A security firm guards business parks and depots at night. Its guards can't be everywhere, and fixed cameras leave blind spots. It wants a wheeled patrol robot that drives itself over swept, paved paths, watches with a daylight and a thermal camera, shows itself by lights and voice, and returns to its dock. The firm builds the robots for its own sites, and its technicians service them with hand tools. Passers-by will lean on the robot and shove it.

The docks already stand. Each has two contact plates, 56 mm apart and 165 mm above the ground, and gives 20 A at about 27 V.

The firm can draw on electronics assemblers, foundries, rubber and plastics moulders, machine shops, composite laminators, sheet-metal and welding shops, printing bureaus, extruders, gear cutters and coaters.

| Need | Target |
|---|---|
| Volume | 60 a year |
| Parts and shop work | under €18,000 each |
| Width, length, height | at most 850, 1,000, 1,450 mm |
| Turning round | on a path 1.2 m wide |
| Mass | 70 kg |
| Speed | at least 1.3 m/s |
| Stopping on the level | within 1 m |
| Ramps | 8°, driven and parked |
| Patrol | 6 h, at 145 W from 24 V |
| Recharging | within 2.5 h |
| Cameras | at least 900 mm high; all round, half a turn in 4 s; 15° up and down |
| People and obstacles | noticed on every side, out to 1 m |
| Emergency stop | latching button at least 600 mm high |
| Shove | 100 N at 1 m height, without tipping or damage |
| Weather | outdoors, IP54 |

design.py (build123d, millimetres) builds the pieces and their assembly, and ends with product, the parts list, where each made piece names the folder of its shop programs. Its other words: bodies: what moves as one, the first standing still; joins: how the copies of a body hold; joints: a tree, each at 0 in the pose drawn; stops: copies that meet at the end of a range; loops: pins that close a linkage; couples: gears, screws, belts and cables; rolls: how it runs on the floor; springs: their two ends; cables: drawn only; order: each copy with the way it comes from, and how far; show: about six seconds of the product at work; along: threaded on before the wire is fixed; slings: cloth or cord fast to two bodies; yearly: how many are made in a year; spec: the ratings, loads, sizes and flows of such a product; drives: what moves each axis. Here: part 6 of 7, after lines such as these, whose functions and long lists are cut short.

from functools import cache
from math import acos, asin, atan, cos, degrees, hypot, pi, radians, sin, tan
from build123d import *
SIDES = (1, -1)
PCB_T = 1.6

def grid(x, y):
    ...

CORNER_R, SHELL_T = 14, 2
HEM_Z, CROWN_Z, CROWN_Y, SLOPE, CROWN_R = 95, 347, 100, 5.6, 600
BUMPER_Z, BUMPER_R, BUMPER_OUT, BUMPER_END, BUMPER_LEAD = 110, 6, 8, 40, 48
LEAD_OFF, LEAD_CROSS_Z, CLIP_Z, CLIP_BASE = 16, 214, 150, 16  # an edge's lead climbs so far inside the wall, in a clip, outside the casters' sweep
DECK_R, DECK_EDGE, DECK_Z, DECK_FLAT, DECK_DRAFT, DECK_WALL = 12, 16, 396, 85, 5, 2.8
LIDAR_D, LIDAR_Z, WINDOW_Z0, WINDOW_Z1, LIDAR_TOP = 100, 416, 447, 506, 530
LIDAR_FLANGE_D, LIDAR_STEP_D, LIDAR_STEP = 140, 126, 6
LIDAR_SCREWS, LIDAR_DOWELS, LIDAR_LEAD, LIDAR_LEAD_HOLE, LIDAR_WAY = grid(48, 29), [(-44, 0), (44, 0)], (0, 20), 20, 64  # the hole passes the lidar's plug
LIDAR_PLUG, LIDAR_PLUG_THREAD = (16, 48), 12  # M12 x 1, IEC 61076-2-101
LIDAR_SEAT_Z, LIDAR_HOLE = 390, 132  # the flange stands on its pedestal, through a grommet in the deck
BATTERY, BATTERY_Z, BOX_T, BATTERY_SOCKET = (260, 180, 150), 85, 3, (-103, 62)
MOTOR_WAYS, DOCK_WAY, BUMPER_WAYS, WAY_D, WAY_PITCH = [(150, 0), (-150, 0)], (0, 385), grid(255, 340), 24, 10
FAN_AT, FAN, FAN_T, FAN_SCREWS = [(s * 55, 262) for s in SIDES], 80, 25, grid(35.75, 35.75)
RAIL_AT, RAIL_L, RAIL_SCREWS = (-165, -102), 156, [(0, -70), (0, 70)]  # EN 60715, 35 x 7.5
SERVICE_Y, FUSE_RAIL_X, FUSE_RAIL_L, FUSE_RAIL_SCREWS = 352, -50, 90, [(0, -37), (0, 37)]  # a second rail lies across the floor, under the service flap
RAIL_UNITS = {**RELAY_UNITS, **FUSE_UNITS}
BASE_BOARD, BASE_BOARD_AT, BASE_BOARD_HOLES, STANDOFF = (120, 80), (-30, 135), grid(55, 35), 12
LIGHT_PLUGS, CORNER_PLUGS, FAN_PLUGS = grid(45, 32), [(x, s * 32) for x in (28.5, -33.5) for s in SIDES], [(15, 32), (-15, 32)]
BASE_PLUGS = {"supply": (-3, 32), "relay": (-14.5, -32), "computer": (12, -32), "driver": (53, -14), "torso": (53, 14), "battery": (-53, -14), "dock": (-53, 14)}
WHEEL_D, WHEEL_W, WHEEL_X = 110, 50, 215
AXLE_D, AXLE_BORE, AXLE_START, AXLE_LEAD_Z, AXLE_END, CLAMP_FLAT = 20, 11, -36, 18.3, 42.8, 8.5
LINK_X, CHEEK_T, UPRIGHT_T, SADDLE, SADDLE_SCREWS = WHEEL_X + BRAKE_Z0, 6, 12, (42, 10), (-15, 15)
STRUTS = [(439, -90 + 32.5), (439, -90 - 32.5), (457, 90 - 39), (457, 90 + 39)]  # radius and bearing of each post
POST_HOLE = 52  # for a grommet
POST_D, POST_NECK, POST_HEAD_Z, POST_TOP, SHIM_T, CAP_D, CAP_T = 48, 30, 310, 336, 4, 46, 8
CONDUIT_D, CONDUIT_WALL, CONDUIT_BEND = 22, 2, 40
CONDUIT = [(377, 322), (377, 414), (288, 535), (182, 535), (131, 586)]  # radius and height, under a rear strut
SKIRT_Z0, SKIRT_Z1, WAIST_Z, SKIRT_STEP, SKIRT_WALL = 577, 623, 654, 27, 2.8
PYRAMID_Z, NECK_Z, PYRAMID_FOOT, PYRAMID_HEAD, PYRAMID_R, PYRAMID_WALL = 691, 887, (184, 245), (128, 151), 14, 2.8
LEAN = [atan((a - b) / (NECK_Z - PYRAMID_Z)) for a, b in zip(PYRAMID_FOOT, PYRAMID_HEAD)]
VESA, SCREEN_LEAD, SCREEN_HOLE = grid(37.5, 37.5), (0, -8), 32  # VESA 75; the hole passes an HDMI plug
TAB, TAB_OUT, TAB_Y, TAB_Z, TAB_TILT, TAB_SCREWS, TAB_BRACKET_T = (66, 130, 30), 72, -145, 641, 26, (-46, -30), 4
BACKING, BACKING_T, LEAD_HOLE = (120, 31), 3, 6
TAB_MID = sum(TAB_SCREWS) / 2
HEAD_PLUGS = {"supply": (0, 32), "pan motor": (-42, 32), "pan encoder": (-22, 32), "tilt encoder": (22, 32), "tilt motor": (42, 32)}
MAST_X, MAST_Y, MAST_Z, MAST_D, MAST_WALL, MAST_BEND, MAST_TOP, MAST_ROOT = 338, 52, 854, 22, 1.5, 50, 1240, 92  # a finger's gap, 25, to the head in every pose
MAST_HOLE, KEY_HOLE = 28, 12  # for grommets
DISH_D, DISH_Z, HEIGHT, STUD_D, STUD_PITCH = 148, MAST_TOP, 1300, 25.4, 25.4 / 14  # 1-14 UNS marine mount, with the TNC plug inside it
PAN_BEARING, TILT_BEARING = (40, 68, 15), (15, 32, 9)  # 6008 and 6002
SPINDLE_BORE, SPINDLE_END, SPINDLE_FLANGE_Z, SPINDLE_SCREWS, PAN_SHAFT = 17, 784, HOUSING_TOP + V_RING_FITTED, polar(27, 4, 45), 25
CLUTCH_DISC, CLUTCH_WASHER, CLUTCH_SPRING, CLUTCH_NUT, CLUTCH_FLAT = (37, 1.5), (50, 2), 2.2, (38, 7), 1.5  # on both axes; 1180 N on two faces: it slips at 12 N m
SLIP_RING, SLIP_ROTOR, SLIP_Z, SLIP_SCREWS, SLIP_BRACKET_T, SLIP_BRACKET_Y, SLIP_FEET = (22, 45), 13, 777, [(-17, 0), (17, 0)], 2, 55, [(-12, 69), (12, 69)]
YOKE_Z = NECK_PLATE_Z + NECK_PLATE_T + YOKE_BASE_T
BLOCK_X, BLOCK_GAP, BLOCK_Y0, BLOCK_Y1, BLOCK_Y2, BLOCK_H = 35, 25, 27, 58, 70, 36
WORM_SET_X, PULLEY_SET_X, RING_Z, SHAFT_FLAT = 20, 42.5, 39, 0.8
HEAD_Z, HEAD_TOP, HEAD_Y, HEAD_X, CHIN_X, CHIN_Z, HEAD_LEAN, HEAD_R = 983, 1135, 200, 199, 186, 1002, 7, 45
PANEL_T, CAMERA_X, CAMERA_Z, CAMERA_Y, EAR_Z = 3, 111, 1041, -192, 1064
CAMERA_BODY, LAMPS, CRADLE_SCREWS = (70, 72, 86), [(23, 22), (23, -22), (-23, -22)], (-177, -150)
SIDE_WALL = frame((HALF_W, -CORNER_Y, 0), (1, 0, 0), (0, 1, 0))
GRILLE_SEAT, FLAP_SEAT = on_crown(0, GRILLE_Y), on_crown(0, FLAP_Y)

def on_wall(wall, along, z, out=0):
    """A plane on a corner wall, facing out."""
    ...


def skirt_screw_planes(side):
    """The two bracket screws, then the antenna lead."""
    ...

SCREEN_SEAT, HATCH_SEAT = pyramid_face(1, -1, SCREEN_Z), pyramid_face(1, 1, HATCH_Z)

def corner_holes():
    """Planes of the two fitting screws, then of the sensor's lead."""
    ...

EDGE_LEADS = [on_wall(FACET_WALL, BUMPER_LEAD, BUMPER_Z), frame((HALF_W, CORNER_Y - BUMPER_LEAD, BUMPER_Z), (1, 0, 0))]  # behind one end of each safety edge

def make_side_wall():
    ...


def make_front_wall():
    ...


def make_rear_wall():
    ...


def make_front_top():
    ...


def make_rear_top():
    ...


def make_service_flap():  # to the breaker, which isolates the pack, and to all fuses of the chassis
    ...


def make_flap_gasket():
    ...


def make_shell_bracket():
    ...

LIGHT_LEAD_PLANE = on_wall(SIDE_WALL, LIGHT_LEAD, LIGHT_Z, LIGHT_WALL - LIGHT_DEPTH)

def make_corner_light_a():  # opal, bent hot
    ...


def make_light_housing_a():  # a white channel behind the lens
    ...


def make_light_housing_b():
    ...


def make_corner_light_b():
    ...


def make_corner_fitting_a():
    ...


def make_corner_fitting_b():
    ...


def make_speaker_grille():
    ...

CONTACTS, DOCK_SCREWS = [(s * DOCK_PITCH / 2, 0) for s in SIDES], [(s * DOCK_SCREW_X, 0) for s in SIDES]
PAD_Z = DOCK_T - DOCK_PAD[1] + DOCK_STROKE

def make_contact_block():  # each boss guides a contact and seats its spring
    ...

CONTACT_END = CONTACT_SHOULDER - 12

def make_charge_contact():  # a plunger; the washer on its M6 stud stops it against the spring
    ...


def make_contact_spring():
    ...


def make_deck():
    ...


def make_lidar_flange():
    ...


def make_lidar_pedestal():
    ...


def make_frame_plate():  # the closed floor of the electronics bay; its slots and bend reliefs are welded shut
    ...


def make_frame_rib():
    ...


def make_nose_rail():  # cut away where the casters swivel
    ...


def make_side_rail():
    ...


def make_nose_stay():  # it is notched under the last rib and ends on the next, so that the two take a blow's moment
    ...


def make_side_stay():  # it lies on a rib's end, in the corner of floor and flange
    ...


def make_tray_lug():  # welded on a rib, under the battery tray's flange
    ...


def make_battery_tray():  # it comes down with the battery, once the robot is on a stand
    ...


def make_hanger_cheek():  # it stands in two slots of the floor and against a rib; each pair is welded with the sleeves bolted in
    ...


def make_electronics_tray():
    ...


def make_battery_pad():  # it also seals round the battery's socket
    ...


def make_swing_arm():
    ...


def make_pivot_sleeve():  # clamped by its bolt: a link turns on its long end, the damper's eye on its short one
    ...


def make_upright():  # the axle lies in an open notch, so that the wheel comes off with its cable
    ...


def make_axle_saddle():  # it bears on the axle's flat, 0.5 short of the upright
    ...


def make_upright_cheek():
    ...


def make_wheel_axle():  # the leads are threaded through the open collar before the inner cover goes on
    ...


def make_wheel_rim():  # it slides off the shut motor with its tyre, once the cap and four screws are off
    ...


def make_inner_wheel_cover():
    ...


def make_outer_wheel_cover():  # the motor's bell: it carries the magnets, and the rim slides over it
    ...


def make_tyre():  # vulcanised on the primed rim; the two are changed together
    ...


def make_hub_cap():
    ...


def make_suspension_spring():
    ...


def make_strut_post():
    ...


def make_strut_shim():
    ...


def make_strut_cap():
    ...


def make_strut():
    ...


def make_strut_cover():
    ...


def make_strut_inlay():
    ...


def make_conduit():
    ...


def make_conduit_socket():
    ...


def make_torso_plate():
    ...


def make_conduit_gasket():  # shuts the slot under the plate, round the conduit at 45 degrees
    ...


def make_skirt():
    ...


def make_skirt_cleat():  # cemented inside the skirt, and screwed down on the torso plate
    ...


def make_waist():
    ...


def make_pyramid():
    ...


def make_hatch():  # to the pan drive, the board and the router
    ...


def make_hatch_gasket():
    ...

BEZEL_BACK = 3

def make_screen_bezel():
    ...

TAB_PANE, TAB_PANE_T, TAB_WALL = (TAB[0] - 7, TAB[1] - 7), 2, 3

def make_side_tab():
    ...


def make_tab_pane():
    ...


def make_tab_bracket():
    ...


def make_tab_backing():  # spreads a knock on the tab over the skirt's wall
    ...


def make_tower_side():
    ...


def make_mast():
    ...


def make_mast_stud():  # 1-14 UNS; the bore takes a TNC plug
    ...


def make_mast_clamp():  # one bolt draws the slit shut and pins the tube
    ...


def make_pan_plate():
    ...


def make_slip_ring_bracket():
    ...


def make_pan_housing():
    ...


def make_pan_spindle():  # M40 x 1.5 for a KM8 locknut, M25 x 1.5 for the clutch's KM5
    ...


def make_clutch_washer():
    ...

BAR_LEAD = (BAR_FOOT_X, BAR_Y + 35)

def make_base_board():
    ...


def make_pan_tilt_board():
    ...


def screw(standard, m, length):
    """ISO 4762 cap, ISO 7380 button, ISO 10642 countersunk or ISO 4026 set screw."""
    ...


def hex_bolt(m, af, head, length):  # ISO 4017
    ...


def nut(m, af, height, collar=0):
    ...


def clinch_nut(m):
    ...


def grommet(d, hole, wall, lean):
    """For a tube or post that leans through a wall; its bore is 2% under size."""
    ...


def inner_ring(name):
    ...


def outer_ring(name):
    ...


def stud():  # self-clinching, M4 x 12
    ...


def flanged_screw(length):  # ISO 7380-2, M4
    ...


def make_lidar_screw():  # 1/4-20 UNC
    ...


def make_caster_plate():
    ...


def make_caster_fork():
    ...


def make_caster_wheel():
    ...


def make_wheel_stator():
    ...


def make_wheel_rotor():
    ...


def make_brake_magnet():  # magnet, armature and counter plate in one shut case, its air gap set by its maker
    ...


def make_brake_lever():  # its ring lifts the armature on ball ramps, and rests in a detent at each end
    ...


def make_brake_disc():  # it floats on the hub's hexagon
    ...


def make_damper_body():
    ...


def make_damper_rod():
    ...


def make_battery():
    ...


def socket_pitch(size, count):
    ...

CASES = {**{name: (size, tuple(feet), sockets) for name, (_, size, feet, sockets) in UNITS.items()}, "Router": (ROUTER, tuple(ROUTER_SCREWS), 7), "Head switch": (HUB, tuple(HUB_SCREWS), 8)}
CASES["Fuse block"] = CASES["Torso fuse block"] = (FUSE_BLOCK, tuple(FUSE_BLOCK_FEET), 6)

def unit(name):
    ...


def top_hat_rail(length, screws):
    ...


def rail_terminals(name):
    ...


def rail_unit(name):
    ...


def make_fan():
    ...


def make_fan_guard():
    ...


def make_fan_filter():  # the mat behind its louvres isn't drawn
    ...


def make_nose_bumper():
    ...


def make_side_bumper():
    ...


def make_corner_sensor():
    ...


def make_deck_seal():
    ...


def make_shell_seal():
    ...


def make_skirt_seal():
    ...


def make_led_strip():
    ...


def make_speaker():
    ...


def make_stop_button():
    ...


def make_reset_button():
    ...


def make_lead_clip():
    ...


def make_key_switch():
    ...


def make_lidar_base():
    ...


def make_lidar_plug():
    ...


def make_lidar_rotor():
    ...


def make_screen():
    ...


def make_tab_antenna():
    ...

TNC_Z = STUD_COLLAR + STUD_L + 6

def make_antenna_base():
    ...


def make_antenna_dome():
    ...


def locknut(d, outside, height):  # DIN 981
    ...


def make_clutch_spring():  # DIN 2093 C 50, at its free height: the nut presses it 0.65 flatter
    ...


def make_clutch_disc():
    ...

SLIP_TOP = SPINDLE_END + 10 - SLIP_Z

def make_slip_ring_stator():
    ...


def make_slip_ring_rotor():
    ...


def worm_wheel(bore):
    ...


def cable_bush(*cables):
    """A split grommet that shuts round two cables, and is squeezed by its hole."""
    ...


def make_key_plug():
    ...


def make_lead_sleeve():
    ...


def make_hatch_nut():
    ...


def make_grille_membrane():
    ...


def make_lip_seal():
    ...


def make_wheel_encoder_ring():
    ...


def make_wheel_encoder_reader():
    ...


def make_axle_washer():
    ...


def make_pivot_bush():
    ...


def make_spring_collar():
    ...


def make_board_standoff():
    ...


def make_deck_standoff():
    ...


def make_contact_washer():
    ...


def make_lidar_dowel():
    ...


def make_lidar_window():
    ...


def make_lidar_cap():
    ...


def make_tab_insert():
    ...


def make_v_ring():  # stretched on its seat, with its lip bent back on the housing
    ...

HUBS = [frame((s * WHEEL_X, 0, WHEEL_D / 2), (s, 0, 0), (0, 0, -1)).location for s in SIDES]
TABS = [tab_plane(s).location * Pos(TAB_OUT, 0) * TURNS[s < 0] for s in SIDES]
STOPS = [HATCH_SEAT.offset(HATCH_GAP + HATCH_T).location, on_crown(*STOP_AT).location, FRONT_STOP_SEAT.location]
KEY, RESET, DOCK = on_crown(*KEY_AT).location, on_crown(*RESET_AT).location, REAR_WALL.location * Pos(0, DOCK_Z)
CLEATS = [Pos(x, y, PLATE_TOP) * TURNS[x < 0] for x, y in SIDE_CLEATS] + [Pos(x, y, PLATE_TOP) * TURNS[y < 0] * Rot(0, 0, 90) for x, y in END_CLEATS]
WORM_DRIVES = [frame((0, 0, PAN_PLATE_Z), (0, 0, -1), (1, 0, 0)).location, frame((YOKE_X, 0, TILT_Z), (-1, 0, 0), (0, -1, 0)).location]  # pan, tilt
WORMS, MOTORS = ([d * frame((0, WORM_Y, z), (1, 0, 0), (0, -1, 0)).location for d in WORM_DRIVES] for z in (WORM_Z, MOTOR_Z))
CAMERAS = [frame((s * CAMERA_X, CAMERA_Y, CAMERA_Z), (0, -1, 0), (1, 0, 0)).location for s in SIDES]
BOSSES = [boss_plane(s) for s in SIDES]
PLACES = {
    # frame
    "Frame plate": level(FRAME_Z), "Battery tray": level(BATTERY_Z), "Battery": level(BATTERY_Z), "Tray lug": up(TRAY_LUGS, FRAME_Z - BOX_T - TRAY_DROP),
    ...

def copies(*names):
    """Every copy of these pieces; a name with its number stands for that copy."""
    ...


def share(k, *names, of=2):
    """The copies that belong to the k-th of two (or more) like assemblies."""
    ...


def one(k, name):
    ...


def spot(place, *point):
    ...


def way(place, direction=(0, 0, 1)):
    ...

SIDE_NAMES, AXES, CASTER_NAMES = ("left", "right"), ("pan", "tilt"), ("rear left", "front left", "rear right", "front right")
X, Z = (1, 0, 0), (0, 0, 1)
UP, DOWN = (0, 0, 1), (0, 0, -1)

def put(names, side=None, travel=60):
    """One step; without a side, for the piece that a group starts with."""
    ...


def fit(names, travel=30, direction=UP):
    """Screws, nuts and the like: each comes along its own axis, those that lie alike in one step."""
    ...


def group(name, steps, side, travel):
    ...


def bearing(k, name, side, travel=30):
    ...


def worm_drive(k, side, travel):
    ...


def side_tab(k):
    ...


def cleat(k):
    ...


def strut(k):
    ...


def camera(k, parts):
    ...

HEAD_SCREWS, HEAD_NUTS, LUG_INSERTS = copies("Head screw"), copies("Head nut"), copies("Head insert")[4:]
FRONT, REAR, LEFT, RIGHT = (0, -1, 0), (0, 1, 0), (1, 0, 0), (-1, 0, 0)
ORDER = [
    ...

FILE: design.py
    *[step for fitting, sensor in zip(copies("Corner fitting A", "Corner fitting B"), PLACES["Corner sensor"]) for step in put([fitting], way(sensor), 90)], *fit("Fitting screw"),
    *group("contacts", [*put("Contact block"), *fit("Contact spring", 45), *fit("Charge contact", 65), *fit("Contact washer"), *fit("Contact nut")], REAR, 70), *fit("Contact block screw"),
    *fit("Service flap"), *fit("Flap screw"),
    # deck, lidar and struts
    *put("Strut post", UP, 120), *fit("Post screw"), *group("deck", [*put("Deck"), *fit("Lidar grommet")], UP, 100), *fit("Deck screw"),
    *group("lidar", [*put("Lidar flange"), *fit("Lidar dowel"), *put(copies("Lidar base", "Lidar window", "Lidar cap", "Lidar rotor"), UP), *fit("Lidar screw", 45), *put("Lidar plug", DOWN, 45)], UP, 50), *fit("Flange screw", 140),
    *put("Conduit", UP, 60), *[step for k, place in enumerate(PLACES["Conduit"]) for step in put([one(k, "Conduit gasket")], way(place, (-1, 0, 1)), 40)], *put("Strut shim", UP),
    *group("torso base", [*put("Torso plate"), *put("Skirt seal", UP, 20), *[step for k in range(len(STRUTS)) for step in strut(k)], *fit("Strut screw")], UP, 270),
    *put("Strut cap", UP, 20), *fit("Cap screw", 50),
    # torso
    *group("router tower", [*put("Tower side-1"), *fit(share(0, "Tower nut", of=3), 15), *fit("Router"), *fit("Router screw")], UP, 60),
    *group("board tower", [*put("Tower side-2"), *fit(share(1, "Tower nut", of=3), 15), *fit(share(1, "Board standoff"), 30, DOWN), *fit("Pan-tilt board"), *fit(share(1, "Board screw"))], UP, 260),
    *group("front tower", [*put("Tower side-3"), *fit(share(2, "Tower nut", of=3), 15), *fit("Torso fuse block"), *fit("Fuse block screw"), *fit("Fuse block nut")], UP, 260), *fit("Tower screw"),
    # the spindle is pressed into the upper bearing while a tube anvil, through the empty lower seat, backs its inner ring; the lower bearing is then pressed in by its outer ring, and slides on the spindle
    *group("pan unit", [*put("Pan housing"), *bearing(0, "Pan bearing", UP), *group("spindle", [*put("Pan spindle"), *put("V-ring", DOWN, 120), *put("Slip ring bush", DOWN, 20)], UP, 120),
                        *bearing(1, "Pan bearing", DOWN, 80), *put("Spindle locknut", DOWN), *put("Pan plate", DOWN), *fit("Housing screw"),
                        *put("Mast clamp", UP, 80), *fit("Mast clamp screw"),
                        *[step for name in ("Clutch disc-1", "Pan worm wheel", "Clutch disc-2", "Clutch washer-1", "Clutch spring-1", "Clutch nut-1", "Pan encoder ring") for step in put(name, DOWN)],
                        *worm_drive(0, FRONT, 100), *fit("Pan block screw"),
                        *group("slip ring", [*put("Slip ring bracket"), *fit("Slip ring nut", 15), *put(copies("Slip ring stator", "Slip ring rotor"), DOWN), *fit(share(0, "Slip ring screw"))], DOWN, 100),
                        *fit(share(1, "Slip ring screw"))], UP, 110), *fit("Pan plate screw"),
    *group("torso cover", [*put("Waist"), *put("Skirt", DOWN), *put("Pyramid", UP), *fit("Screen bezel"), *fit("Screen"), *fit("Screen screw"), *fit(["Stop button-3"], 60), *fit(["Panel nut-5"], 55), *fit("Hatch nut"), *fit("Hatch gasket"), *fit("Mast grommet"),
                           *side_tab(0), *side_tab(1), *[step for k in range(len(CLEATS)) for step in cleat(k)]], UP, 340),
    *[{"put": [bolt], "path": [(0, 0, -30), way(place, (250, 0, 0))]} for bolt, place in zip(copies("Cleat screw"), CLEATS)], *fit("Torso cover screw"),
    *group("hatch", [*put("Hatch"), *fit(["Stop button-1"], 60), *fit(["Panel nut-1"], 55)], way(STOPS[0]), 70), *fit("Hatch screw"),
    *group("mast", [*put("Mast"), *put("Mast stud", UP), *put(copies("Antenna base", "Antenna dome"), UP)], LEFT, 170), *fit("Mast bolt", 55), *fit("Key plug"),
    *put("Neck plate", UP), *fit("Neck plate screw"), *fit("Tilt buffer"),
    # tilt unit and head
    *group("tilt unit", [*put("Yoke cheek-1"), *bearing(0, "Tilt bearing", LEFT), *put("Tilt shaft", RIGHT, 45), *put("Clutch hub", RIGHT, 165), *put("Hub pin", DOWN, 45),
                         *[step for name in ("Clutch disc-3", "Tilt worm wheel", "Clutch disc-4", "Clutch washer-2", "Clutch spring-2", "Clutch nut-2", "Tilt encoder ring") for step in put(name, RIGHT, 160)],
                         *worm_drive(1, UP, 130), *fit("Tilt block screw"), *group("second cheek", [*put("Yoke cheek-2"), *bearing(1, "Tilt bearing", RIGHT)], RIGHT, 50),
                         *put("Yoke base", DOWN), *fit("Cheek screw"), *fit("Tilt sleeve"), *fit("Trunnion block"), *fit("Hub set screw, thread lock"),
                         *group("floor", [*put("Head floor"), *fit(HEAD_NUTS[:6], 15)], UP, 100), *fit("Trunnion screw, thread lock"), *put("Head switch", UP),
                         *camera(0, ("Visible camera", "Visible lens ring", "Visible lens", "Camera lamp", "Visible status lamp")), *camera(1, ("Thermal camera", "Thermal lens", "Thermal status lamp")), *fit(HEAD_SCREWS[:6]),
                         *put("Bellows", DOWN, 100), *put("Bellows ring", DOWN, 110), *fit("Bellows screw", 110)], UP, 60), *fit("Yoke screw", 200), {"put": copies("Neck band"), "in_place": "tied"},
    *group("hood", [*put("Head hood"), *fit(HEAD_NUTS[6:], 15), *fit("Side sensor", 40), *fit("Side sensor nut"), *put(copies("Light bar base", "Blue lens", "Red lens"), UP), *fit("Light bar screw")], REAR, 400),
    *group("face", [*put("Face frame"), *fit(LUG_INSERTS[1::2]), *fit("Microphone"), *fit("Face panel")], FRONT, 50),
    *group("rear", [*put("Rear cap"), *fit(LUG_INSERTS[::2])], REAR, 50), *fit(HEAD_SCREWS[6:]),
]


# ======================================================================== cables

def cable(d, colour, *route):
    """A cable along corners (x, y, z) or (x, y, z, bend radius). The name of a body holds for the corners after it."""
    body, corners, through = "chassis", [], []
    for entry in route:
        if isinstance(entry, str):
            body = entry
        else:
            x, y, z, *radius = entry
            corners.append((body, Vector(x, y, z), radius[0] if radius else BEND * d))
    for k, (body, here, radius) in enumerate(corners):
        ways = [(b[1] - a[1]).normalized() for a, b in zip(corners, corners[1:])][max(k - 1, 0):k + 1]
        reach = radius * tan(radians(ways[0].get_angle(ways[-1])) / 2)
        if reach > 0.5:
            through += [(body, here - ways[0] * reach, ways[0]), (body, here + ways[1] * reach, ways[1])]
        elif len(ways) == 1:
            through.append((body, here, ways[0]))
    return {"d": d, "finish": f"{colour} rubber", "through": [[body, [round(v, 2) for v in at], [round(v, 4) for v in heading]] for body, at, heading in through]}


def lead(place, point, heading=(0, 0, 1), length=20):
    """The end of a cable at its terminal, and the corner where it leaves."""
    return [spot(place, *point), spot(place, *(Vector(point) + Vector(heading) * length))]


def socket(name, k, length=23):
    size, _, count = CASES[name]
    return lead(PLACES[name][0], ((k - (count - 1) / 2) * socket_pitch(size, count), size[1] / 2 - 3, size[2] / 2 - 1), (0, 1, 0), length)


def terminal(name, k):
    return lead(PLACES[name][0], (*rail_terminals(name)[k], RAIL_UNITS[name][2] - 28), length=2)


def plug(board, at, length=2):
    return lead(PLACES[board][0], (*at, PCB_T), length=length)


def rise(end, z):
    """From a terminal up to the height of a run."""
    return [*end, (*end[-1][:2], z)]


def over(d, colour, start, end, z, *plan, body="chassis"):
    """Up from one terminal, along a plan at one height, and down to the other."""
    return cable(d, colour, body, *rise(start, z), *[(x, y, z) for x, y in plan], *rise(end, z)[::-1])


def conduit(k, aside):
    """Up a conduit, so far beside its centre line."""
    line = [(CONDUIT[0][0], 292), *[(r, z, CONDUIT_BEND) for r, z in CONDUIT[1:-1]], (CONDUIT[-1][0] - 40, CONDUIT[-1][1] + 40)]
    return [(*spot(PLACES["Conduit"][k], r, aside, z), *radius) for r, z, *radius in line]


def slip_ring(x, y, z):
    """Into the stator's underside, from the level z."""
    return [(x, y, z), (x, y, SLIP_Z - SLIP_RING[1])]


def spindle(x, y):
    """From the slip ring's rotor up the spindle, to the corner under the tilt shaft where it turns to the rear."""
    return ["neck", (x, y, SLIP_Z + SLIP_TOP), (x, y, YOKE_Z + 11 - y / 2)]


def wheel_cables(k, brake_run, top, *plan):
    """The hybrid cable and the brake's lead hang in a loop that rolls with the suspension; in the hub, three phases of 1.5 mm2 and the lead of Hall sensors and encoder."""
    s, (x, y), upright = SIDES[k], MOTOR_WAYS[k], f"{SIDE_NAMES[k]} upright"
    hub, motor, brake = lambda *points: [(*spot(HUBS[k], *p[:3]), *p[3:]) for p in points], y - WAY_PITCH / 2, y + WAY_PITCH / 2
    leads = [(2.4, 1.2, across, -1, 25) for across in (-2.5, 0, 2.5)] + [(3.5, -2.2, 0, 2.4, 20.5)]
    return [cable(8, "black", *rise(socket("Motor driver", 6 - k, 31), top), *[(*p, top) for p in plan], (x, motor, top), (x, motor, 150), (x, 90, 150), upright, (x, 90, WHEEL_D / 2), (x, 0, WHEEL_D / 2), *hub((0, 0, 0))),
            cable(4, "black", *brake_run, (x, brake, brake_run[-1][2]), (x, brake, 200), (x + s * 12, brake, 162),
                  (x + s * 12, 100, 162), upright, (x + s * 12, 100, 37), (x + s * 12, 33, 37), (s * LINK_X, 33, 37)),
            *[cable(d, "orange", upright, *hub((a, b, 0), (a, b, AXLE_LEAD_Z + z, 3.05 * d), (end, b, AXLE_LEAD_Z + z))) for d, a, b, z, end in leads]]


def corner_cables(k):
    """Range sensor, safety edge and LED strip. The first two climb the wall, and cross to their bush above the caster."""
    sx, sy = grid(1, 1)[k]
    there = lambda points: [(sx * x, -sy * y, z) for x, y, z in points]
    way_x, way_y = BUMPER_WAYS[1]
    edge, outer = (EDGE_LEADS[0], -WAY_PITCH / 2) if sx != sy else (on_wall(SIDE_WALL, BUMPER_LEAD, BUMPER_Z), WAY_PITCH / 2)
    home = lambda z, dx: there([(x + dx, y, z) for x, y in ([(245, -250), (235, -215)] if sy > 0 else [(240, -250), (240, BASE_BOARD_AT[1] - 62)])])
    through = lambda wall, dy, z: there([*rise(lead(wall.location, (0, 0, 0), DOWN, LEAD_OFF), LEAD_CROSS_Z), (way_x, way_y + dy, LEAD_CROSS_Z), (way_x, way_y + dy, z)])
    return [cable(4, "grey", *through(corner_holes()[2], -outer, 292), *home(292, -8), *rise(plug("Base board", CORNER_PLUGS[k]), 292)[::-1]),
            cable(4, "yellow", *through(edge, outer, 300), *home(300, -16), *rise(socket("Edge evaluator", k, 18), 300)[::-1]),
            cable(4, "white", *there(lead(LIGHT_LEAD_PLANE.location, (0, 0, 0), DOWN, 35)), *home(284, 0), *rise(plug("Base board", LIGHT_PLUGS[k]), 284)[::-1])]


def tab_cable(k, start):
    s, tab, hole = SIDES[k], TABS[k], skirt_screw_planes(SIDES[k])[2].location
    inside = spot(hole, 0, 0, -85)
    return cable(2, "black", *start, (*inside[:2], 700), inside, spot(tab, -s * 30, TAB_MID + 4, -42), spot(tab, 0, -12, -42), spot(tab, 0, -12, -16), spot(tab, 0, 6, -16), spot(tab, 0, 6, TAB_WALL + 2 - TAB[2]))


def stepper_lead(k):
    return lead(MOTORS[k], (0, 12, BLOCK_X - 48), DOWN)


def reader_lead(k):
    return lead(WORM_DRIVES[k], (-12, 30, RING_Z + 2), (-1, 0, 0))


def head_plug(name, length):
    return plug("Pan-tilt board", HEAD_PLUGS[name], length)


def base_plug(name):
    return plug("Base board", BASE_PLUGS[name])


def battery_lead(x, y):
    return lead(PLACES["Battery"][0], (BATTERY_SOCKET[0] + x, BATTERY_SOCKET[1] + y, BATTERY[2] + 14), length=2)


def dock_lead(k):
    """From a contact's stud, in a loop that gives with its stroke, to under the bush."""
    end, corner = lead(DOCK, (*CONTACTS[1 - k], PAD_Z + CONTACT_END), DOWN, 32)
    return [f"{SIDE_NAMES[k]} contact", end, corner, "chassis", (*corner[:2], 212), (0, DOCK_WAY[1] - SIDES[k] * WAY_PITCH / 2, 212)]


def switch_lead(place, x=0, y=0):
    return lead(place, (x, y, -42), DOWN, 22)


def lidar_lead(x, z):
    """From the plug, in a loop that lets the lidar be lifted and unplugged, up to the height of a run."""
    x, y = LIDAR_LEAD[0] + x, LIDAR_LEAD[1]
    return [(x, y, LIDAR_Z - LIDAR_PLUG[1]), (x, y + 8, 335), (x, y + 8, 272), (x, y + 52, 272), (x, y + 52, z)]


def screen_lead(x):
    return lead(SCREEN_SEAT.location, (SCREEN_LEAD[0] + x, SCREEN_LEAD[1], BEZEL_BACK), DOWN, 35)


BEND = 3.4  # in cable diameters
# The harness is tied down every 100 and ends in keyed plugs or ring terminals; these aren't drawn
# On the base board, sockets of unlike pins differ in series or in the number of ways, so that no lead fits where it does harm.
# Rails. The pack gives 24 to 29.2 V. Every cable but the charge leads is sheathed and carries its own return.
#   Battery, 32 A: battery > breaker, 2 x 4 mm2. The breaker and all fuses of the chassis lie under the service flap.
#   Charging, 20 A: contacts > 25 A fuse and ideal diode, which keeps them dead > the battery's charge port, 4 mm2. Of its 540 W the robot takes 107, and a patrol's 870 Wh are back in 2 hours.
#   Drive, 30 A peak: breaker > contactor > motor driver, 2 x 4 mm2.
#   Keyed, 8 A: breaker > 10 A fuse > key switch > converter and stabiliser.
#   24 V regulated, 4 A: stabiliser > the motor driver's logic and brake outputs, brake relay, and base board (2 A) > lights, fans, safety relay, edge evaluator, contactor coil, and up the left conduit to the pan-tilt board.
#   12 V, 10 A: converter > fuse block > computer, network switch, lidar, amplifier, and up the left conduit to the torso's fuse block > router, screen, and through the slip ring to the head switch.
#   5 V, 0.5 A: a regulator on each of the two boards, for the range sensors and the encoders.
#   On patrol it draws 145 W: 85 for the 12 V loads, 20 for lights, fans, boards, relays and brakes, 10 for pan and tilt, 30 to drive. The pack's 1020 Wh give 6 hours, with 15% left.
# Drivers and inputs.
#   Wheel motors, Hall sensors and encoders: motor driver, one hybrid cable through each axle; brakes: its two brake outputs, through the brake relay at rest.
#   The driver, the safety relay and the pack's coulomb counter report to the computer on the CAN bus of the base board, which also reads the voltage on the charge contacts.
#   Pan and tilt steppers, 1 A: A4988 modules on the pan-tilt board; their encoders: timer inputs there. Tilt and head leads pass the slip ring under the pan spindle.
#   Fans and corner lights: MOSFETs on the base board; range sensors: its inputs. Lidar: network switch. Inertial unit, amplifier and screen (micro HDMI, to pass the conduit): computer.
#   Cameras: PoE ports of the head switch; light bar, microphone and side sensors: its switched outputs and inputs. Antennas: router.
# Stops. Each has its own input of the safety relay, which makes the driver brake, at 2 m/s2 on the level.
#   Stop buttons, the torso's two in series on one input: it also disables the steppers, and a second later drops the contactor, and the brakes close. It stays so until the reset button is pressed; the computer stays on.
#   Protective field: the base board pulses CLEAR only while lidar and range sensors find the way free (1 m at 1.54 m/s, which takes 0.3 m to react and 0.6 to brake; the corners' circle in a turn),
#     and neither the inertial unit feels a knock nor the driver a stall. Near things, and at the dock, the speed is 0.2 m/s, which stops in 10 mm, within the safety edge.
#   Safety edges, which close when pressed: each to its own input of the edge evaluator, which watches their end resistors.
#   Field and edges don't latch: the patrol goes on 2 s after they are free. While one stays tripped, RETREAT from the base board lets the driver back away for 3 s, at a safely limited 0.1 m/s.
#   Key: off, run, push. At push the safety relay drops the contactor, and the brake relay feeds both brakes from the stabiliser. With a flat pack, each brake's lever frees it.
CABLES = [
    # supply
    over(7, "red", battery_lead(0, -4.5), terminal("Breaker", 1), 312.5, (-113, 200), (-113, SERVICE_Y + 33)),
    cable(7, "red", *rise(terminal("Breaker", 3), 313), (-64, 262, 313), (-64, 215, 336), (-248, 130, 339), (-248, -120, 339), *rise(terminal("Contactor", 9), 339)[::-1]),
    over(7, "red", terminal("Contactor", 2), socket("Motor driver", 3, 28), 336, (178, -106)),
    cable(5, "red", *rise(dock_lead(1), 296), *rise(terminal("Charge diode", 1), 296)[::-1]),
    over(5, "red", terminal("Charge diode", 3), battery_lead(4.5, 2), 296, (-22, 225), (-96, 190)),
    cable(5, "black", *rise(dock_lead(0), 282), (0, 236, 282), (-107, 205, 282), *rise(battery_lead(-4.5, 2), 282)[::-1]),
    over(5, "red", terminal("Breaker", 2), terminal("Fuse", 1), 304, (-42, 275), (-90, 275)),
    cable(5, "red", *rise(terminal("Fuse", 0), 296), (-122, 365, 296), (-122, 365, 260), *switch_lead(KEY, 4.5, 4.5)[::-1]),
    cable(5, "red", *switch_lead(KEY, 4.5, -4.5), (-125, 285, 260), (-125, 285, 297), (-110, 245, 303), (181, 245, 305), *rise(socket("Converter", 2), 305)[::-1]),
    over(4, "red", socket("Converter", 0), socket("Stabiliser", 3), 290),
    over(4, "red", socket("Stabiliser", 0), base_plug("supply"), 300),
    over(4, "red", socket("Stabiliser", 2), socket("Motor driver", 1, 17), 314, (130, 40)),
    over(4, "red", socket("Stabiliser", 1), terminal("Brake relay", 2), 324, (-20, 160), (-118, 100)),
    over(5, "yellow", socket("Converter", 1), socket("Fuse block", 1), 312),
    over(4, "yellow", socket("Fuse block", 5), socket("Network switch", 4), 318),
    over(4, "yellow", socket("Fuse block", 3), socket("Computer", 5, 20), 318, (40, 60)),
    over(3, "yellow", socket("Fuse block", 2), socket("Amplifier", 1, 16), 318),
    cable(4, "yellow", *lidar_lead(4, 312), *rise(socket("Fuse block", 4), 312)[::-1]),
    # drives and stop circuit
    *wheel_cables(0, [*rise(terminal("Brake relay", 1), 308), (100, -52, 308), (108, 5, 308)], 322),
    *wheel_cables(1, rise(terminal("Brake relay", 5), 298), 330, (120, -62), (-100, -62)),
    over(4, "black", socket("Motor driver", 0, 17), terminal("Brake relay", 0), 314, (115, -70)),
    over(4, "violet", socket("Motor driver", 4), base_plug("driver"), 306, (120, 60)),
    over(3, "white", terminal("Safety relay", 0), terminal("Contactor", 1), 342),
    over(3, "white", terminal("Safety relay", 2), socket("Motor driver", 2), 342, (90, -75)),
    over(5, "white", terminal("Safety relay", 4), base_plug("relay"), 340, (-92, -40), (-92, 60)),
    cable(4, "white", *rise(terminal("Safety relay", 3), 346), (-100, -65, 346), (-100, 210, 330), (125, 290, 290), (125, 290, 258), *switch_lead(STOPS[1])[::-1]),
    cable(4, "white", *rise(terminal("Safety relay", 8), 336), (-190, 20, 336), (-100, 222, 324), (150, 250, 292), *conduit(0, 5.5), (50, 100, 700), *switch_lead(STOPS[0])[::-1]),
    over(4, "white", terminal("Safety relay", 9), socket("Edge evaluator", 4, 18), 328),
    cable(3, "white", *rise(terminal("Safety relay", 7), 332), (-218, -75, 332), (-195, 270, 318), (-195, 270, 260), *switch_lead(KEY, -4.5, 4.5)[::-1]),
    cable(3, "white", *rise(terminal("Safety relay", 6), 332), (-226, -85, 332), (-205, 315, 318), (-205, 315, 256), *switch_lead(RESET)[::-1]),
    cable(3, "white", *rise(terminal("Brake relay", 4), 310), (-175, 285, 310), (-175, 285, 260), *switch_lead(KEY, -4.5, -4.5)[::-1]),
    # chassis signals
    over(3, "violet", battery_lead(0, 6.5), base_plug("battery"), 272),
    over(3, "grey", terminal("Charge diode", 4), base_plug("dock"), 289),
    *[c for k in range(4) for c in corner_cables(k)],
    *[over(3, "black", lead(PLACES["Fan"][k], (-s * 20, -FAN / 2, FAN_T / 2), FRONT, 14), plug("Base board", FAN_PLUGS[k]), 290) for k, s in enumerate(SIDES)],
    over(5, "blue", socket("Computer", 0, 20), socket("Network switch", 3), 330, (-40, 60)),
    over(3, "black", socket("Computer", 2, 20), socket("Inertial unit", 0, 16), 300),
    over(4, "violet", socket("Computer", 3, 20), base_plug("computer"), 308),
    over(3, "black", socket("Computer", 4, 20), socket("Amplifier", 0, 16), 314, (24, 70)),
    cable(3, "black", *rise(socket("Amplifier", 2, 16), 300), (225, 40, 300), (225, -280, 300), *lead(GRILLE_SEAT.location, (30, 0, -35), X, 40)[::-1]),
    cable(6, "black", *lidar_lead(-3, 346), *rise(socket("Network switch", 2, 26), 346)[::-1]),
    # power up the left conduit, data up the right one
    cable(5, "violet", *rise(base_plug("torso"), 296), (110, 225, 292), *conduit(0, 0), (10, 20, 680), *head_plug("supply", 60)[::-1]),
    cable(5, "yellow", *rise(socket("Fuse block", 0), 298), *conduit(0, -5.5), (45, 20, 700), *socket("Torso fuse block", 0, 45)[::-1]),
    cable(5, "blue", *rise(socket("Network switch", 0), 296), *conduit(1, 3.5), (20, 45, 748), *socket("Router", 1, 41)[::-1]),
    cable(6, "black", *rise(socket("Computer", 1, 24), 322), (-24, 75, 322), (-130, 235, 304), *conduit(1, -3.5), (-45, -30, 640), (-45, -70, 760), *screen_lead(-4)[::-1]),
    # torso
    cable(4, "yellow", *socket("Torso fuse block", 1, 62), (55, 20, 728), *socket("Router", 0, 22)[::-1]),
    cable(4, "yellow", *socket("Torso fuse block", 3, 95), *screen_lead(4)[::-1]),
    cable(3, "black", *socket("Router", 2, 60), (76, 126, 775), (76, 126, MAST_Z), (76, MAST_Y + 5.5, MAST_Z), (MAST_X, MAST_Y + 5.5, MAST_Z, MAST_BEND), (MAST_X, MAST_Y, MAST_TOP - 40), (MAST_X, MAST_Y, DISH_Z + TNC_Z - 12)),
    tab_cable(0, [*socket("Router", 5, 45), (122, -30, 752)]),
    tab_cable(1, [*socket("Router", 4, 60), (60, 25, 767), (-122, 25, 767)]),
    cable(4, "white", *switch_lead(STOPS[0], 6), (-145, 130, 715), (-145, -150, 700), *switch_lead(STOPS[2])[::-1]),
    cable(4, "black", *head_plug("pan motor", 25), *stepper_lead(0)[::-1]),
    cable(3, "grey", *head_plug("pan encoder", 18), *reader_lead(0)[::-1]),
    # neck and head
    cable(4, "black", *head_plug("tilt motor", 35), *slip_ring(-3.2, 3.2, 700)),
    cable(3, "grey", *head_plug("tilt encoder", 22), *slip_ring(3.2, 3.2, 706)),
    cable(5, "blue", *socket("Router", 3, 42), (40, -3.2, 749), (40, -3.2, 690), *slip_ring(3.2, -3.2, 690)),
    cable(4, "yellow", *socket("Torso fuse block", 2, 40), *slip_ring(-3.2, -3.2, 695)),
    cable(4, "black", *spindle(-3, 3), (0, 52, 945), *lead(MOTORS[1], (0, 12, BLOCK_X - 48), DOWN, 39)[::-1]),
    cable(3, "grey", *spindle(3, 3), (14, 40, 940), *reader_lead(1)[::-1]),
    *[cable(d, colour, *spindle(s * 3, -3), (-30 + s * 6, 55, 950), (-30 + s * 6, 55, 1045), "head", (-30 + s * 6, 108, 1045), *socket("Head switch", k, 33)[::-1]) for d, colour, s, k in ((5, "blue", 1, 5), (4, "yellow", -1, 6))],
    *[cable(4, "blue", "head", *lead(CAMERAS[k], (0, 0, -CAMERA_BODY[2]), DOWN, 200), *rise(socket("Head switch", 1 + 3 * k), CAMERA_Z)[::-1]) for k, s in enumerate(SIDES)],
    *[cable(3, "grey", "head", *lead(BOSSES[k].location, (0, 0, -22), DOWN), (s * 70, 122, 1025), *rise(socket("Head switch", 7 * k, 16), 1025)[::-1]) for k, s in enumerate(SIDES)],
    over(4, "yellow", lead(Pos(*BAR_LEAD, HEAD_TOP), (0, 0, 0), DOWN, 2), socket("Head switch", 2), 1105, body="head"),
    over(2, "black", lead(PLACES["Microphone"][0], (0, 0, -8), DOWN), socket("Head switch", 3), 1112, body="head"),
]


if __name__ == "__main__":
    assembly = Compound(children=[
        *[place * make_frame_plate() for place in PLACES["Frame plate"]],  # Frame plate
        *[place * make_frame_rib() for place in PLACES["Frame rib"]],  # Frame rib
        *[place * make_nose_stay() for place in PLACES["Nose stay"]],  # Nose stay
        *[place * make_nose_rail() for place in PLACES["Nose rail"]],  # Nose rail
        *[place * make_side_stay() for place in PLACES["Side stay"]],  # Side stay
        *[place * make_side_rail() for place in PLACES["Side rail"]],  # Side rail
        *[place * make_tray_lug() for place in PLACES["Tray lug"]],  # Tray lug
        *[place * make_battery_tray() for place in PLACES["Battery tray"]],  # Battery tray
        *[place * make_battery() for place in PLACES["Battery"]],  # Battery
        *[place * make_hanger_cheek() for place in PLACES["Hanger cheek"]],  # Hanger cheek
        *[place * cable_bush(4, 4) for place in PLACES["Cable bush"]],  # Cable bush
        *[place * cable_bush(5, 5) for place in PLACES["Dock cable bush"]],  # Dock cable bush
        *[place * cable_bush(4, 8) for place in PLACES["Motor cable bush"]],  # Motor cable bush
        *[place * make_caster_plate() for place in PLACES["Caster plate"]],  # Caster plate
        *[place * make_caster_fork() for place in PLACES["Caster fork"]],  # Caster fork
        *[place * make_caster_wheel() for place in PLACES["Caster wheel"]],  # Caster wheel
        *[place * clinch_nut(8) for place in PLACES["Caster nut"]],  # Caster nut
        *[place * hex_bolt(8, 13, 5.3, 16) for place in PLACES["Caster bolt, thread lock"]],  # Caster bolt, thread lock
        *[place * clinch_nut(6) for place in PLACES["Battery tray nut"]],  # Battery tray nut
        *[place * screw("ISO7380", 6, 12) for place in PLACES["Battery tray screw, thread lock"]],  # Battery tray screw, thread lock

        *[place * clinch_nut(5) for place in PLACES["Tray nut"]],  # Tray nut
        *[place * make_wheel_axle() for place in PLACES["Wheel axle"]],  # Wheel axle
        *[place * make_wheel_stator() for place in PLACES["Wheel stator"]],  # Wheel stator
        *[place * make_wheel_rotor() for place in PLACES["Wheel rotor"]],  # Wheel rotor
        *[place * make_wheel_rim() for place in PLACES["Wheel rim"]],  # Wheel rim
        *[place * make_inner_wheel_cover() for place in PLACES["Inner wheel cover"]],  # Inner wheel cover
        *[place * make_outer_wheel_cover() for place in PLACES["Outer wheel cover"]],  # Outer wheel cover
        *[place * make_tyre() for place in PLACES["Tyre"]],  # Tyre
        *[place * make_brake_magnet() for place in PLACES["Brake magnet"]],  # Brake magnet
        *[place * make_brake_disc() for place in PLACES["Brake disc"]],  # Brake disc
        *[place * make_brake_lever() for place in PLACES["Brake lever"]],  # Brake lever
        *[place * screw("ISO4762", 5, 20) for place in PLACES["Brake screw, thread lock"]],  # Brake screw, thread lock
        *[place * make_lip_seal() for place in PLACES["Lip seal"]],  # Lip seal
        *[place * make_wheel_encoder_ring() for place in PLACES["Wheel encoder ring"]],  # Wheel encoder ring
        *[place * make_wheel_encoder_reader() for place in PLACES["Wheel encoder reader"]],  # Wheel encoder reader
        *[place * make_hub_cap() for place in PLACES["Hub cap"]],  # Hub cap
        *[place * make_lead_sleeve() for place in PLACES["Lead sleeve"]],  # Lead sleeve
        *[place * inner_ring("6804") for place in PLACES["Wheel bearing 6804 inner"]],  # Wheel bearing 6804 inner
        *[place * outer_ring("6804") for place in PLACES["Wheel bearing 6804 outer"]],  # Wheel bearing 6804 outer
        *[place * inner_ring("6901") for place in PLACES["Wheel bearing 6901 inner"]],  # Wheel bearing 6901 inner
        *[place * outer_ring("6901") for place in PLACES["Wheel bearing 6901 outer"]],  # Wheel bearing 6901 outer
        *[place * make_axle_washer() for place in PLACES["Axle washer"]],  # Axle washer
        *[place * screw("ISO7380", 5, 10) for place in PLACES["Axle end screw, thread lock"]],  # Axle end screw, thread lock
        *[place * screw("ISO10642", 3, 8) for place in PLACES["Wheel cover screw, thread lock"]],  # Wheel cover screw, thread lock
        *[place * make_swing_arm() for place in PLACES["Swing arm"]],  # Swing arm
        *[place * make_upright() for place in PLACES["Upright"]],  # Upright
        *[place * make_upright_cheek() for place in PLACES["Upright cheek"]],  # Upright cheek
        *[place * make_axle_saddle() for place in PLACES["Axle saddle"]],  # Axle saddle
        *[place * screw("ISO7380", 8, 75) for place in PLACES["Upright pin, thread lock"]],  # Upright pin, thread lock
        *[place * screw("ISO4762", 5, 20) for place in PLACES["Axle screw, thread lock"]],  # Axle screw, thread lock
        *[place * make_pivot_bush() for place in PLACES["Pivot bush"]],  # Pivot bush
        *[place * make_pivot_sleeve() for place in PLACES["Pivot sleeve"]],  # Pivot sleeve
        *[place * screw("ISO4762", 8, 80) for place in PLACES["Pivot pin"]],  # Pivot pin
        *[place * nut(8, 13, 6.8, 2.4) for place in PLACES["Pivot nut"]],  # Pivot nut
        *[place * make_damper_body() for place in PLACES["Damper body"]],  # Damper body
        *[place * make_damper_rod() for place in PLACES["Damper rod"]],  # Damper rod
        *[place * make_suspension_spring() for place in PLACES["Suspension spring"]],  # Suspension spring
        *[place * make_spring_collar() for place in PLACES["Spring collar"]],  # Spring collar
        *[place * make_electronics_tray() for place in PLACES["Electronics tray"]],  # Electronics tray
        *[place * screw("ISO7380", 5, 10) for place in PLACES["Tray screw"]],  # Tray screw
        *[place * make_battery_pad() for place in PLACES["Battery pad"]],  # Battery pad
        *[place * unit("Computer") for place in PLACES["Computer"]],  # Computer
        *[place * unit("Motor driver") for place in PLACES["Motor driver"]],  # Motor driver
        *[place * unit("Converter") for place in PLACES["Converter"]],  # Converter
        *[place * unit("Stabiliser") for place in PLACES["Stabiliser"]],  # Stabiliser
        *[place * unit("Fuse block") for place in PLACES["Fuse block"]],  # Fuse block
        *[place * unit("Edge evaluator") for place in PLACES["Edge evaluator"]],  # Edge evaluator
        *[place * stud() for place in PLACES["Tray stud"]],  # Tray stud
        *[place * nut(4, 7, 3.2, 1.8) for place in PLACES["Unit nut"]],  # Unit nut
        *[place * unit("Network switch") for place in PLACES["Network switch"]],  # Network switch
        *[place * unit("Amplifier") for place in PLACES["Amplifier"]],  # Amplifier
        *[place * unit("Inertial unit") for place in PLACES["Inertial unit"]],  # Inertial unit
        *[place * top_hat_rail(RAIL_L, RAIL_SCREWS) for place in PLACES["Mounting rail"]],  # Mounting rail
        *[place * nut(4, 7, 3.2, 1.8) for place in PLACES["Rail and pedestal nut"]],  # Rail and pedestal nut
        *[place * stud() for place in PLACES["Floor stud"]],  # Floor stud
        *[place * nut(4, 7, 3.2, 1.8) for place in PLACES["Floor stud nut"]],  # Floor stud nut
        *[place * top_hat_rail(FUSE_RAIL_L, FUSE_RAIL_SCREWS) for place in PLACES["Fuse rail"]],  # Fuse rail
        *[place * rail_unit("Fuse") for place in PLACES["Fuse"]],  # Fuse
        *[place * rail_unit("Charge diode") for place in PLACES["Charge diode"]],  # Charge diode
        *[place * rail_unit("Breaker") for place in PLACES["Breaker"]],  # Breaker
        *[place * rail_unit("Contactor") for place in PLACES["Contactor"]],  # Contactor
        *[place * rail_unit("Safety relay") for place in PLACES["Safety relay"]],  # Safety relay
        *[place * rail_unit("Brake relay") for place in PLACES["Brake relay"]],  # Brake relay
        *[place * make_board_standoff() for place in PLACES["Board standoff"]],  # Board standoff
        *[place * make_base_board() for place in PLACES["Base board"]],  # Base board
        *[place * make_pan_tilt_board() for place in PLACES["Pan-tilt board"]],  # Pan-tilt board
        *[place * screw("ISO4762", 3, 8) for place in PLACES["Board screw"]],  # Board screw
        *[place * make_fan() for place in PLACES["Fan"]],  # Fan
        *[place * make_fan_guard() for place in PLACES["Fan guard"]],  # Fan guard
        *[place * screw("ISO4762", 3, 35) for place in PLACES["Fan screw"]],  # Fan screw
        *[place * make_fan_filter() for place in PLACES["Fan filter"]],  # Fan filter
        *[place * make_lidar_pedestal() for place in PLACES["Lidar pedestal"]],  # Lidar pedestal
        *[place * clinch_nut(5) for place in PLACES["Pedestal nut"]],  # Pedestal nut
        *[place * make_side_wall() for place in PLACES["Side wall"]],  # Side wall
        *[place * make_front_wall() for place in PLACES["Front wall"]],  # Front wall
        *[place * make_rear_wall() for place in PLACES["Rear wall"]],  # Rear wall
        *[place * make_front_top() for place in PLACES["Front top"]],  # Front top
        *[place * make_rear_top() for place in PLACES["Rear top"]],  # Rear top
        *[place * make_shell_bracket() for place in PLACES["Shell bracket"]],  # Shell bracket
        *[place * clinch_nut(6) for place in PLACES["Bracket nut"]],  # Bracket nut
        *[place * screw("ISO7380", 6, 12) for place in PLACES["Shell screw"]],  # Shell screw
        *[place * clinch_nut(4) for place in PLACES["Wall nut"]],  # Wall nut
        *[place * make_corner_light_a() for place in PLACES["Corner light A"]],  # Corner light A
        *[place * make_corner_light_b() for place in PLACES["Corner light B"]],  # Corner light B
        *[place * make_light_housing_a() for place in PLACES["Light housing A"]],  # Light housing A
        *[place * make_light_housing_b() for place in PLACES["Light housing B"]],  # Light housing B
        *[place * make_led_strip() for place in PLACES["LED strip"]],  # LED strip
        *[place * make_shell_seal() for place in PLACES["Shell seal"]],  # Shell seal
        *[place * make_corner_fitting_a() for place in PLACES["Corner fitting A"]],  # Corner fitting A
        *[place * make_corner_fitting_b() for place in PLACES["Corner fitting B"]],  # Corner fitting B
        *[place * screw("ISO7380", 4, 8) for place in PLACES["Fitting screw"]],  # Fitting screw
        *[place * make_corner_sensor() for place in PLACES["Corner sensor"]],  # Corner sensor
        *[place * make_lead_clip() for place in PLACES["Lead clip"]],  # Lead clip
        *[place * make_nose_bumper() for place in PLACES["Nose bumper"]],  # Nose bumper
        *[place * make_side_bumper() for place in PLACES["Side bumper"]],  # Side bumper
        *[place * make_speaker_grille() for place in PLACES["Speaker grille"]],  # Speaker grille
        *[place * make_grille_membrane() for place in PLACES["Grille membrane"]],  # Grille membrane
        *[place * make_speaker() for place in PLACES["Speaker"]],  # Speaker
        *[place * screw("ISO7380", 4, 12) for place in PLACES["Speaker screw"]],  # Speaker screw
        *[place * make_stop_button() for place in PLACES["Stop button"]],  # Stop button
        *[place * make_key_switch() for place in PLACES["Key switch"]],  # Key switch
        *[place * make_reset_button() for place in PLACES["Reset button"]],  # Reset button
        *[place * nut(22, 27, 5) for place in PLACES["Panel nut"]],  # Panel nut
        *[place * make_deck_standoff() for place in PLACES["Flap standoff"]],  # Flap standoff
        *[place * make_flap_gasket() for place in PLACES["Flap gasket"]],  # Flap gasket
        *[place * make_service_flap() for place in PLACES["Service flap"]],  # Service flap
        *[place * flanged_screw(8) for place in PLACES["Flap screw"]],  # Flap screw
        *[place * make_contact_block() for place in PLACES["Contact block"]],  # Contact block
        *[place * make_charge_contact() for place in PLACES["Charge contact"]],  # Charge contact
        *[place * make_contact_spring() for place in PLACES["Contact spring"]],  # Contact spring
        *[place * make_contact_washer() for place in PLACES["Contact washer"]],  # Contact washer
        *[place * nut(6, 10, 5.2, 1.8) for place in PLACES["Contact nut"]],  # Contact nut
        *[place * screw("ISO7380", 4, 12) for place in PLACES["Contact block screw"]],  # Contact block screw
        *[place * make_deck_seal() for place in PLACES["Deck seal"]],  # Deck seal
        *[place * make_deck() for place in PLACES["Deck"]],  # Deck
        *[place * make_deck_standoff() for place in PLACES["Deck standoff"]],  # Deck standoff
        *[place * flanged_screw(8) for place in PLACES["Deck screw"]],  # Deck screw
        *[place * grommet(LIDAR_STEP_D, LIDAR_HOLE, DECK_WALL, 0) for place in PLACES["Lidar grommet"]],  # Lidar grommet
        *[place * make_lidar_flange() for place in PLACES["Lidar flange"]],  # Lidar flange
        *[place * screw("ISO4762", 5, 30) for place in PLACES["Flange screw"]],  # Flange screw
        *[place * make_lidar_dowel() for place in PLACES["Lidar dowel"]],  # Lidar dowel
        *[place * make_lidar_screw() for place in PLACES["Lidar screw"]],  # Lidar screw
        *[place * make_lidar_base() for place in PLACES["Lidar base"]],  # Lidar base
        *[place * make_lidar_window() for place in PLACES["Lidar window"]],  # Lidar window
        *[place * make_lidar_cap() for place in PLACES["Lidar cap"]],  # Lidar cap
        *[place * make_lidar_rotor() for place in PLACES["Lidar rotor"]],  # Lidar rotor
        *[place * make_lidar_plug() for place in PLACES["Lidar plug"]],  # Lidar plug
        *[place * grommet(POST_D, POST_HOLE, SHELL_T, SLOPE) for place in PLACES["Post grommet"]],  # Post grommet
        *[place * make_strut_post() for place in PLACES["Strut post"]],  # Strut post
        *[place * screw("ISO4762", 10, 20) for place in PLACES["Post screw"]],  # Post screw
        *[place * make_strut_shim() for place in PLACES["Strut shim"]],  # Strut shim
        *[place * make_strut() for place in PLACES["Strut"]],  # Strut
        *[place * make_strut_cap() for place in PLACES["Strut cap"]],  # Strut cap
        *[place * screw("ISO10642", 10, 40) for place in PLACES["Cap screw"]],  # Cap screw
        *[place * screw("ISO7380", 8, 20) for place in PLACES["Strut screw"]],  # Strut screw
        *[place * make_strut_cover() for place in PLACES["Strut cover"]],  # Strut cover
        *[place * screw("ISO10642", 4, 12) for place in PLACES["Strut cover screw"]],  # Strut cover screw
        *[place * make_strut_inlay() for place in PLACES["Strut inlay"]],  # Strut inlay
        *[place * make_conduit() for place in PLACES["Conduit"]],  # Conduit
        *[place * make_conduit_socket() for place in PLACES["Conduit socket"]],  # Conduit socket
        *[place * make_conduit_gasket() for place in PLACES["Conduit gasket"]],  # Conduit gasket
        *[place * make_torso_plate() for place in PLACES["Torso plate"]],  # Torso plate
        *[place * make_skirt_seal() for place in PLACES["Skirt seal"]],  # Skirt seal
        *[place * unit("Torso fuse block") for place in PLACES["Torso fuse block"]],  # Torso fuse block
        *[place * screw("ISO7380", 4, 12) for place in PLACES["Fuse block screw"]],  # Fuse block screw
        *[place * nut(4, 7, 3.2, 1.8) for place in PLACES["Fuse block nut"]],  # Fuse block nut
        *[place * make_tower_side() for place in PLACES["Tower side"]],  # Tower side
        *[place * screw("ISO7380", 6, 12) for place in PLACES["Tower screw"]],  # Tower screw
        *[place * clinch_nut(6) for place in PLACES["Tower nut"]],  # Tower nut
        *[place * unit("Router") for place in PLACES["Router"]],  # Router
        *[place * screw("ISO7380", 4, 10) for place in PLACES["Router screw"]],  # Router screw
        *[place * make_skirt() for place in PLACES["Skirt"]],  # Skirt
        *[place * make_waist() for place in PLACES["Waist"]],  # Waist
        *[place * make_pyramid() for place in PLACES["Pyramid"]],  # Pyramid
        *[place * flanged_screw(12) for place in PLACES["Torso cover screw"]],  # Torso cover screw
        *[place * make_skirt_cleat() for place in PLACES["Skirt cleat"]],  # Skirt cleat
        *[place * make_tab_insert() for place in PLACES["Cleat insert"]],  # Cleat insert
        *[place * flanged_screw(20) for place in PLACES["Cleat screw"]],  # Cleat screw
        *[place * make_hatch_nut() for place in PLACES["Hatch nut"]],  # Hatch nut
        *[place * make_hatch_gasket() for place in PLACES["Hatch gasket"]],  # Hatch gasket
        *[place * make_hatch() for place in PLACES["Hatch"]],  # Hatch
        *[place * screw("ISO7380", 4, 12) for place in PLACES["Hatch screw"]],  # Hatch screw
        *[place * make_screen_bezel() for place in PLACES["Screen bezel"]],  # Screen bezel
        *[place * make_screen() for place in PLACES["Screen"]],  # Screen
        *[place * screw("ISO7380", 4, 12) for place in PLACES["Screen screw"]],  # Screen screw
        *[place * make_tab_bracket() for place in PLACES["Tab bracket"]],  # Tab bracket
        *[place * screw("ISO7380", 4, 12) for place in PLACES["Skirt screw"]],  # Skirt screw
        *[place * make_tab_backing() for place in PLACES["Tab backing"]],  # Tab backing
        *[place * grommet(2, LEAD_HOLE, SKIRT_WALL + BACKING_T, 0) for place in PLACES["Lead grommet"]],  # Lead grommet
        *[place * clinch_nut(4) for place in PLACES["Skirt nut"]],  # Skirt nut
        *[place * make_side_tab() for place in PLACES["Side tab"]],  # Side tab
        *[place * make_tab_pane() for place in PLACES["Tab pane"]],  # Tab pane
        *[place * make_tab_antenna() for place in PLACES["Tab antenna"]],  # Tab antenna
        *[place * make_tab_insert() for place in PLACES["Tab insert"]],  # Tab insert
        *[place * screw("ISO7380", 4, 12) for place in PLACES["Tab screw"]],  # Tab screw
        *[place * grommet(MAST_D, MAST_HOLE, PYRAMID_WALL, -degrees(LEAN[0])) for place in PLACES["Mast grommet"]],  # Mast grommet
        *[place * make_mast() for place in PLACES["Mast"]],  # Mast
        *[place * make_mast_stud() for place in PLACES["Mast stud"]],  # Mast stud
        *[place * make_antenna_base() for place in PLACES["Antenna base"]],  # Antenna base
        *[place * make_antenna_dome() for place in PLACES["Antenna dome"]],  # Antenna dome
        *[place * make_mast_clamp() for place in PLACES["Mast clamp"]],  # Mast clamp
        *[place * screw("ISO10642", 5, 16) for place in PLACES["Mast clamp screw"]],  # Mast clamp screw
        *[place * screw("ISO4762", 5, 35) for place in PLACES["Mast bolt"]],  # Mast bolt
        *[place * make_key_plug() for place in PLACES["Key plug"]],  # Key plug
        *[place * make_pan_plate() for place in PLACES["Pan plate"]],  # Pan plate
        *[place * screw("ISO4762", 6, 16) for place in PLACES["Pan plate screw"]],  # Pan plate screw
        *[place * make_pan_housing() for place in PLACES["Pan housing"]],  # Pan housing
        *[place * screw("ISO7380", 5, 16) for place in PLACES["Housing screw"]],  # Housing screw
        *[place * inner_ring("6008") for place in PLACES["Pan bearing inner"]],  # Pan bearing inner
        *[place * outer_ring("6008") for place in PLACES["Pan bearing outer"]],  # Pan bearing outer
        *[place * make_pan_spindle() for place in PLACES["Pan spindle"]],  # Pan spindle
        *[place * make_v_ring() for place in PLACES["V-ring"]],  # V-ring
        *[place * locknut(PAN_BEARING[0], 58, 9) for place in PLACES["Spindle locknut"]],  # Spindle locknut
        *[place * worm_wheel(PAN_SHAFT) for place in PLACES["Pan worm wheel"]],  # Pan worm wheel
        *[place * make_clutch_disc() for place in PLACES["Clutch disc"]],  # Clutch disc
        *[place * make_clutch_washer() for place in PLACES["Clutch washer"]],  # Clutch washer
        *[place * make_clutch_spring() for place in PLACES["Clutch spring"]],  # Clutch spring
        *[place * locknut(PAN_SHAFT, *CLUTCH_NUT) for place in PLACES["Clutch nut"]],  # Clutch nut
        *[place * make_slip_ring_bracket() for place in PLACES["Slip ring bracket"]],  # Slip ring bracket
        *[place * make_slip_ring_stator() for place in PLACES["Slip ring stator"]],  # Slip ring stator
        *[place * make_slip_ring_rotor() for place in PLACES["Slip ring rotor"]],  # Slip ring rotor
